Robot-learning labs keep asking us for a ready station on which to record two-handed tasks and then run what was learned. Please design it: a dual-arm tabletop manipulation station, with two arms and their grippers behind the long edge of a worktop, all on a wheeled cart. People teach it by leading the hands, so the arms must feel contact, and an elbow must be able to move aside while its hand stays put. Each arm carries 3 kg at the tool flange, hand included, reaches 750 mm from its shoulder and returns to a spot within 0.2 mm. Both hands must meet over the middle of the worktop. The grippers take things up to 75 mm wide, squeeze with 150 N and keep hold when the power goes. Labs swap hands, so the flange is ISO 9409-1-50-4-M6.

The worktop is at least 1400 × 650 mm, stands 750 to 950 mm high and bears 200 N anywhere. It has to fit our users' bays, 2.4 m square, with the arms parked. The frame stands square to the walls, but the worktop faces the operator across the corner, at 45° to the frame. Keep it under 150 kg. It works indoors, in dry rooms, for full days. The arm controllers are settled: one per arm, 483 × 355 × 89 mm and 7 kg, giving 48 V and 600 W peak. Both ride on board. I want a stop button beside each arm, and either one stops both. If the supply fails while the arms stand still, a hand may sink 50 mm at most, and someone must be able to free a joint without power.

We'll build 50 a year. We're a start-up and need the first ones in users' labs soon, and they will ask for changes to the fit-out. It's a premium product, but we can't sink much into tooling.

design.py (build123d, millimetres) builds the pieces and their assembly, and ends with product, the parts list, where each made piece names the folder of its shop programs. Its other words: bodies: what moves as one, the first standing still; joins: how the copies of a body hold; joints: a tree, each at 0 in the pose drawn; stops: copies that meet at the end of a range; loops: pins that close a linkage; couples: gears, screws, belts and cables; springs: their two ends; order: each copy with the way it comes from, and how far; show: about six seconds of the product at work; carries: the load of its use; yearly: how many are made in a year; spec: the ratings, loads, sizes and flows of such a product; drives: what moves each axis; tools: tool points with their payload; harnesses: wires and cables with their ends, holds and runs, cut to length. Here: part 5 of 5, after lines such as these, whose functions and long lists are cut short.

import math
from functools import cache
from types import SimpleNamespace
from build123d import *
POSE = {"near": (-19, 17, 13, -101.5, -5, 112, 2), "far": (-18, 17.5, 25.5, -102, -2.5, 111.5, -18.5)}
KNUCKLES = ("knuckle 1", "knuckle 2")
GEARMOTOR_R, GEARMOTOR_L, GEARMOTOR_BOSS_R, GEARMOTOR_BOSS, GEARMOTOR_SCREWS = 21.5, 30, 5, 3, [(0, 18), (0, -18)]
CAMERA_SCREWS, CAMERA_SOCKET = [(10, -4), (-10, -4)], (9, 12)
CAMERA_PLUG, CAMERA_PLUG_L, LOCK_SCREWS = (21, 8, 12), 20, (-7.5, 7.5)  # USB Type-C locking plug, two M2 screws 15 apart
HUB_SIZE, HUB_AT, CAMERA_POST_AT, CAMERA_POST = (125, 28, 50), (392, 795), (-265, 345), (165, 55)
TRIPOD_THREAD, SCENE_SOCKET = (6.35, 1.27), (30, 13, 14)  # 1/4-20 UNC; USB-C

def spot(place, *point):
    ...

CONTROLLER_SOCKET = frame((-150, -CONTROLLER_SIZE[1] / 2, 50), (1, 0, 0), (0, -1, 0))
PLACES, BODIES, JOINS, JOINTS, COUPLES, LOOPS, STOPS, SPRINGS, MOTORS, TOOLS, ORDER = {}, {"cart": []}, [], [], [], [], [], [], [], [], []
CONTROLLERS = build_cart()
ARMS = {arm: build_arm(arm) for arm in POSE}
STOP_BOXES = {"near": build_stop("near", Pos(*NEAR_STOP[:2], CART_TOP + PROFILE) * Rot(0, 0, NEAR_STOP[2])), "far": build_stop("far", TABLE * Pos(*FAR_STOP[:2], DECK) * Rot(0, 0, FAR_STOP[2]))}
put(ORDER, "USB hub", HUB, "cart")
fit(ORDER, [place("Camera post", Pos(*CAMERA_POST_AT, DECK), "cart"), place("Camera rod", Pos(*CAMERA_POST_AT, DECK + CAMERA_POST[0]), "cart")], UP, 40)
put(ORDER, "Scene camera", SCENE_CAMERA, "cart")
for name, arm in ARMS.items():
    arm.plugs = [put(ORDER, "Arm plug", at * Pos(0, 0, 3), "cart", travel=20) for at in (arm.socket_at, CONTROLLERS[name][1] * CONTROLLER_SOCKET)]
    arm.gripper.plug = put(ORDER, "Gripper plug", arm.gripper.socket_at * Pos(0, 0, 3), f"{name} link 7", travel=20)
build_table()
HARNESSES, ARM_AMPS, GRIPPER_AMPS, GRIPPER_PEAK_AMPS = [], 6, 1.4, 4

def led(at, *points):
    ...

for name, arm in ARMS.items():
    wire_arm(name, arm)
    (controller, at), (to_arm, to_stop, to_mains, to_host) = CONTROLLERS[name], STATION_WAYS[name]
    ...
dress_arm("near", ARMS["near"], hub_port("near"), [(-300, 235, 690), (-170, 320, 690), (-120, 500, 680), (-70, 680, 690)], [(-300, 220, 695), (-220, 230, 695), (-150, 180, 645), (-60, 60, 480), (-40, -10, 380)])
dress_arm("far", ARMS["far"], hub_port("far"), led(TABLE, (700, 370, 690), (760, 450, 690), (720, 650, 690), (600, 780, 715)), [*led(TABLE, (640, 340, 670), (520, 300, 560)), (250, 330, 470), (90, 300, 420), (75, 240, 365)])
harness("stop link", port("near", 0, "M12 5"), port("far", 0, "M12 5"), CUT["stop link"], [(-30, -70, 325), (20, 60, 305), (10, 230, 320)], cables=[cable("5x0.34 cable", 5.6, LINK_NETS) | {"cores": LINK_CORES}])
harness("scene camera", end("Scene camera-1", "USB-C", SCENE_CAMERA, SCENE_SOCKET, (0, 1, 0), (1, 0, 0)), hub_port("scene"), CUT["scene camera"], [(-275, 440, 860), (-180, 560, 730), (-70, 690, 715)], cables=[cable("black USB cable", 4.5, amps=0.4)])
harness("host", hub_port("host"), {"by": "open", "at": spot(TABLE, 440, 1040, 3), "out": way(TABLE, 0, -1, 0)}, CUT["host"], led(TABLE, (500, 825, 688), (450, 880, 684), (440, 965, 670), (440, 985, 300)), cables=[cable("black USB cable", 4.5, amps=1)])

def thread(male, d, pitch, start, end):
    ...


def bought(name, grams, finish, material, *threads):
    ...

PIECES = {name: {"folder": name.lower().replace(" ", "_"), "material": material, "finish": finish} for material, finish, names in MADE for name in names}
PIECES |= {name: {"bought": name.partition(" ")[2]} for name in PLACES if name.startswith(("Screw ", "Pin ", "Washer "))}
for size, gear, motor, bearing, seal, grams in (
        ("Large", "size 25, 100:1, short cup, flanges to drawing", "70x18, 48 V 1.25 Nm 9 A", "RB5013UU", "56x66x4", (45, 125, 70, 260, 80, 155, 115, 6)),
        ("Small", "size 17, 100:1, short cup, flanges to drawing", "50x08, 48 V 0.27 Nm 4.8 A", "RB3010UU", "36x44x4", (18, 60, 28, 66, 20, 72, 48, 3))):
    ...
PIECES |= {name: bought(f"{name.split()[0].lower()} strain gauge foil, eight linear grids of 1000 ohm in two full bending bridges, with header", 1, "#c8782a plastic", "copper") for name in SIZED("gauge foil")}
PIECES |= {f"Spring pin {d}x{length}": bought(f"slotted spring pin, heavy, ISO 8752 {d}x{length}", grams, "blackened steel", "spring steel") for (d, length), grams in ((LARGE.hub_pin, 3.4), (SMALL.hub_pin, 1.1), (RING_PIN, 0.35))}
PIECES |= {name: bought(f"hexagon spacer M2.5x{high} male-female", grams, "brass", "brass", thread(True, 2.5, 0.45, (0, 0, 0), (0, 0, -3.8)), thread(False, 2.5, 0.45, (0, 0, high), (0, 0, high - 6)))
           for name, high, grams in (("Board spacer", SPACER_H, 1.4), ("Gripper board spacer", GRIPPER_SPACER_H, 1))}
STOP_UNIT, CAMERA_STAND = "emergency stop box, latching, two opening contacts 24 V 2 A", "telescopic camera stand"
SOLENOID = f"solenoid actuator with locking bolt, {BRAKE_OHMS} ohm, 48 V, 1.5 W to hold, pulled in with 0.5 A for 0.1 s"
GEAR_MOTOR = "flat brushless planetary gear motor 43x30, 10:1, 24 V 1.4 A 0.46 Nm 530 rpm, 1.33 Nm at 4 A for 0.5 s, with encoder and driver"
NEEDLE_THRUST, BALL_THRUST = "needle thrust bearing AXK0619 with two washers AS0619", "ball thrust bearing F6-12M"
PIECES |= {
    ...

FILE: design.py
    "Worm bearing inner ring": {"bought": "BEARING 685"},
    "Upper thrust bearing housing washer": bought(NEEDLE_THRUST, 2.5, "steel", "steel"),
    "Upper thrust bearing shaft washer": bought(NEEDLE_THRUST, 2.5, "steel", "steel"),
    "Lower thrust bearing housing washer": bought(BALL_THRUST, 1.1, "steel", "steel"),
    "Lower thrust bearing shaft washer": bought(BALL_THRUST, 1.1, "steel", "steel"),
    "Rotor encoder ring": bought("reflective optical encoder ring 20x28", 1.2, "aluminium", "aluminium"),
    "Output encoder ring": bought("absolute magnetic encoder ring 10x16 with hub", 4, "blackened steel", "steel"),
    "Cable grommet": bought("slit cable grommet 3.3x9x6", 0.5, "black rubber", "rubber NBR"),
    "Brake magnet": bought(SOLENOID, 14, "zinc steel", "steel"),
    "Brake bolt": bought(SOLENOID, 1.6, "steel", "steel"),
    "Top button": bought("sealed push button 22x11 with solder lugs", 2, "#3a3a3c plastic", "ABS"),
    "Side button": bought("sealed push button with a tapered cap 28x20 and solder lugs", 2, "#3a3a3c plastic", "ABS"),
    "Gearmotor": bought(GEAR_MOTOR, 100, "steel", "steel", *[thread(False, 3, 0.5, (*at, 0), (*at, -6)) for at in GEARMOTOR_SCREWS]),
    "Gearmotor shaft": bought(GEAR_MOTOR, 1.9, "steel", "steel"),
    "Gripper socket": bought("M8 panel socket, 4 pins, 4 A", 5, "nickel", "brass", thread(True, 8, 0.5, (0, 0, 0), (0, 0, -5)), thread(True, 8, 1, (0, 0, 3), (0, 0, 10))),
    "Gripper plug": bought("M8 cable plug, 4 pins", 8, "black plastic", "PA6", thread(False, 8, 1, (0, 0, 0), (0, 0, 7))),
    "Base socket": bought("M23 panel socket, 6 pins", 45, "nickel", "brass", thread(True, 20, 1.5, (0, 0, 0), (0, 0, -14)), thread(True, 23, 1, (0, 0, 3), (0, 0, 15))),
    "Arm plug": bought("M23 cable plug, 6 pins", 90, "nickel", "brass", thread(False, 23, 1, (0, 0, 0), (0, 0, 12))),
    "Wrist camera": bought("depth camera 42x42x23, USB 5 V 1.5 W", 60, "#202022 paint", "aluminium", *[thread(False, 3, 0.5, (*at, 0), (*at, 5)) for at in CAMERA_SCREWS],
                           *[thread(False, 2, 0.4, *led(Pos(*CAMERA_SOCKET), (x, 0, 0), (x, 0, 5))) for x in LOCK_SCREWS]),
    "Scene camera": bought("depth camera 124x29x26, USB 5 V 2 W", 115, "black plastic", "aluminium", thread(False, *TRIPOD_THREAD, (0, 0, 0), (0, 0, 8))),
    "Camera post": bought(CAMERA_STAND, 180, "white plastic", "ABS", thread(True, 8, 1.25, (0, 0, 0), (0, 0, -12))),
    "Camera rod": bought(CAMERA_STAND, 50, "black plastic", "aluminium", thread(True, *TRIPOD_THREAD, (0, 0, CAMERA_POST[1]), (0, 0, CAMERA_POST[1] + 6.5))),
    "USB hub": bought("USB 3 hub with USB-C uplink and M6 stud, 5 V 7.5 W", 160, "#1c2f96 paint", "aluminium", thread(True, 6, 1, (0, 0, 0), (0, 0, -8))),
    "Stop box base": bought(STOP_UNIT, 110, "black plastic", "PC", thread(True, 6, 1, (0, 0, 0), (0, 0, -8))),
    "Stop box lid": bought(STOP_UNIT, 60, "#e0a810 plastic", "PC"),
    "Stop button": bought(STOP_UNIT, 20, "#c8281e plastic", "PC"),
    "Controller": bought("arm controller, 19 inch 2U, 100-240 V in with fuse, 48 V 600 W peak out with a 6 A electronic fuse and brake chopper, 24 V 100 W out with fuse, two-channel category 1 stop, enabling input, Ethernet", 7000, "#1a1a1c paint", "steel", thread(True, 23, 1, spot(CONTROLLER_SOCKET, 0, 0, 3), spot(CONTROLLER_SOCKET, 0, 0, 15))),
    "Cable strap": bought("cable tie 4.6x400 with an eye", 2.2, "white plastic", "PA6"),
    "Neck strap": bought("cable tie 4.6x200 with an eye", 1.4, "white plastic", "PA6"),
    "Saddle clip": bought("self-adhesive saddle clip for 10 mm", 0.9, "white plastic", "PA6"),
    "Cable clip": bought("self-adhesive cable clip for 10 mm", 1.7, "black plastic", "PA6"),
    "Slot nut": bought("slot nut M6 for slot 8", 8, "zinc steel", "steel", thread(False, 6, 1, (0, 0, -0.6), (0, 0, -7.8))),
    "Gusset": bought("cast gusset 80x80 for 30 profile", 90, "aluminium", "aluminium"),
    "Corner bracket": bought("cast corner bracket 42x42 for 30 profile", 35, "aluminium", "aluminium"),
    "Levelling castor": bought("levelling castor with M8 stud, 100 kg", 350, "#d8d4c8 paint", "aluminium", thread(True, 8, 1.25, (0, 0, 0), (0, 0, 15))),
}


def both(seconds, **moves):
    moves |= dict.fromkeys(KNUCKLES, (0, 0))
    return {"move": {f"{arm} {joint}": value for joint, values in moves.items() for arm, value in zip(POSE, values)}, "seconds": seconds}


product = {
    "name": "Dual-arm tabletop manipulation station",
    "yearly": 50,
    "pieces": PIECES,
    "bodies": BODIES,
    "joins": JOINS,
    "joints": JOINTS,
    "couples": COUPLES,
    "loops": LOOPS,
    "stops": STOPS,
    "springs": SPRINGS,
    "drives": MOTORS,
    "tools": TOOLS,
    "harnesses": HARNESSES,
    "order": ORDER,
    "show": [
        both(1.2, J2=(2, 2), J6=(2, 2), J7=(30, -30)),
        both(0.7, gripper=(30, 0)),
        both(1.2, J2=(-22, -22), J4=(-14, -14), J6=(-5, -5)),
        both(1.8, J1=(60, -36), J3=(-20, -5), J4=(-24, -24), J5=(93, -84), J6=(17, 19), J7=(-116, 41)),
        both(0.7, gripper=(0, 30)),
        both(1.8, J1=(0, 0), J2=(0, 0), J3=(0, 0), J4=(0, 0), J5=(0, 0), J6=(0, 0), J7=(0, 0)),
        both(0.7, gripper=(0, 0)),
    ],
    "carries": [{"on": ["Tabletop-1"], "newtons": 200}],
    # Mass: two arms of 17.8 kg, two grippers with cameras of 1 kg and two controllers of 7 kg.
    # Volts and peak watts are those of one arm.
    "spec": {"grams": 130600, "volts": 48, "watts": 600, "mates": [["Flange body-1", "PCD 50"], ["Flange body-2", "PCD 50"]]},
}
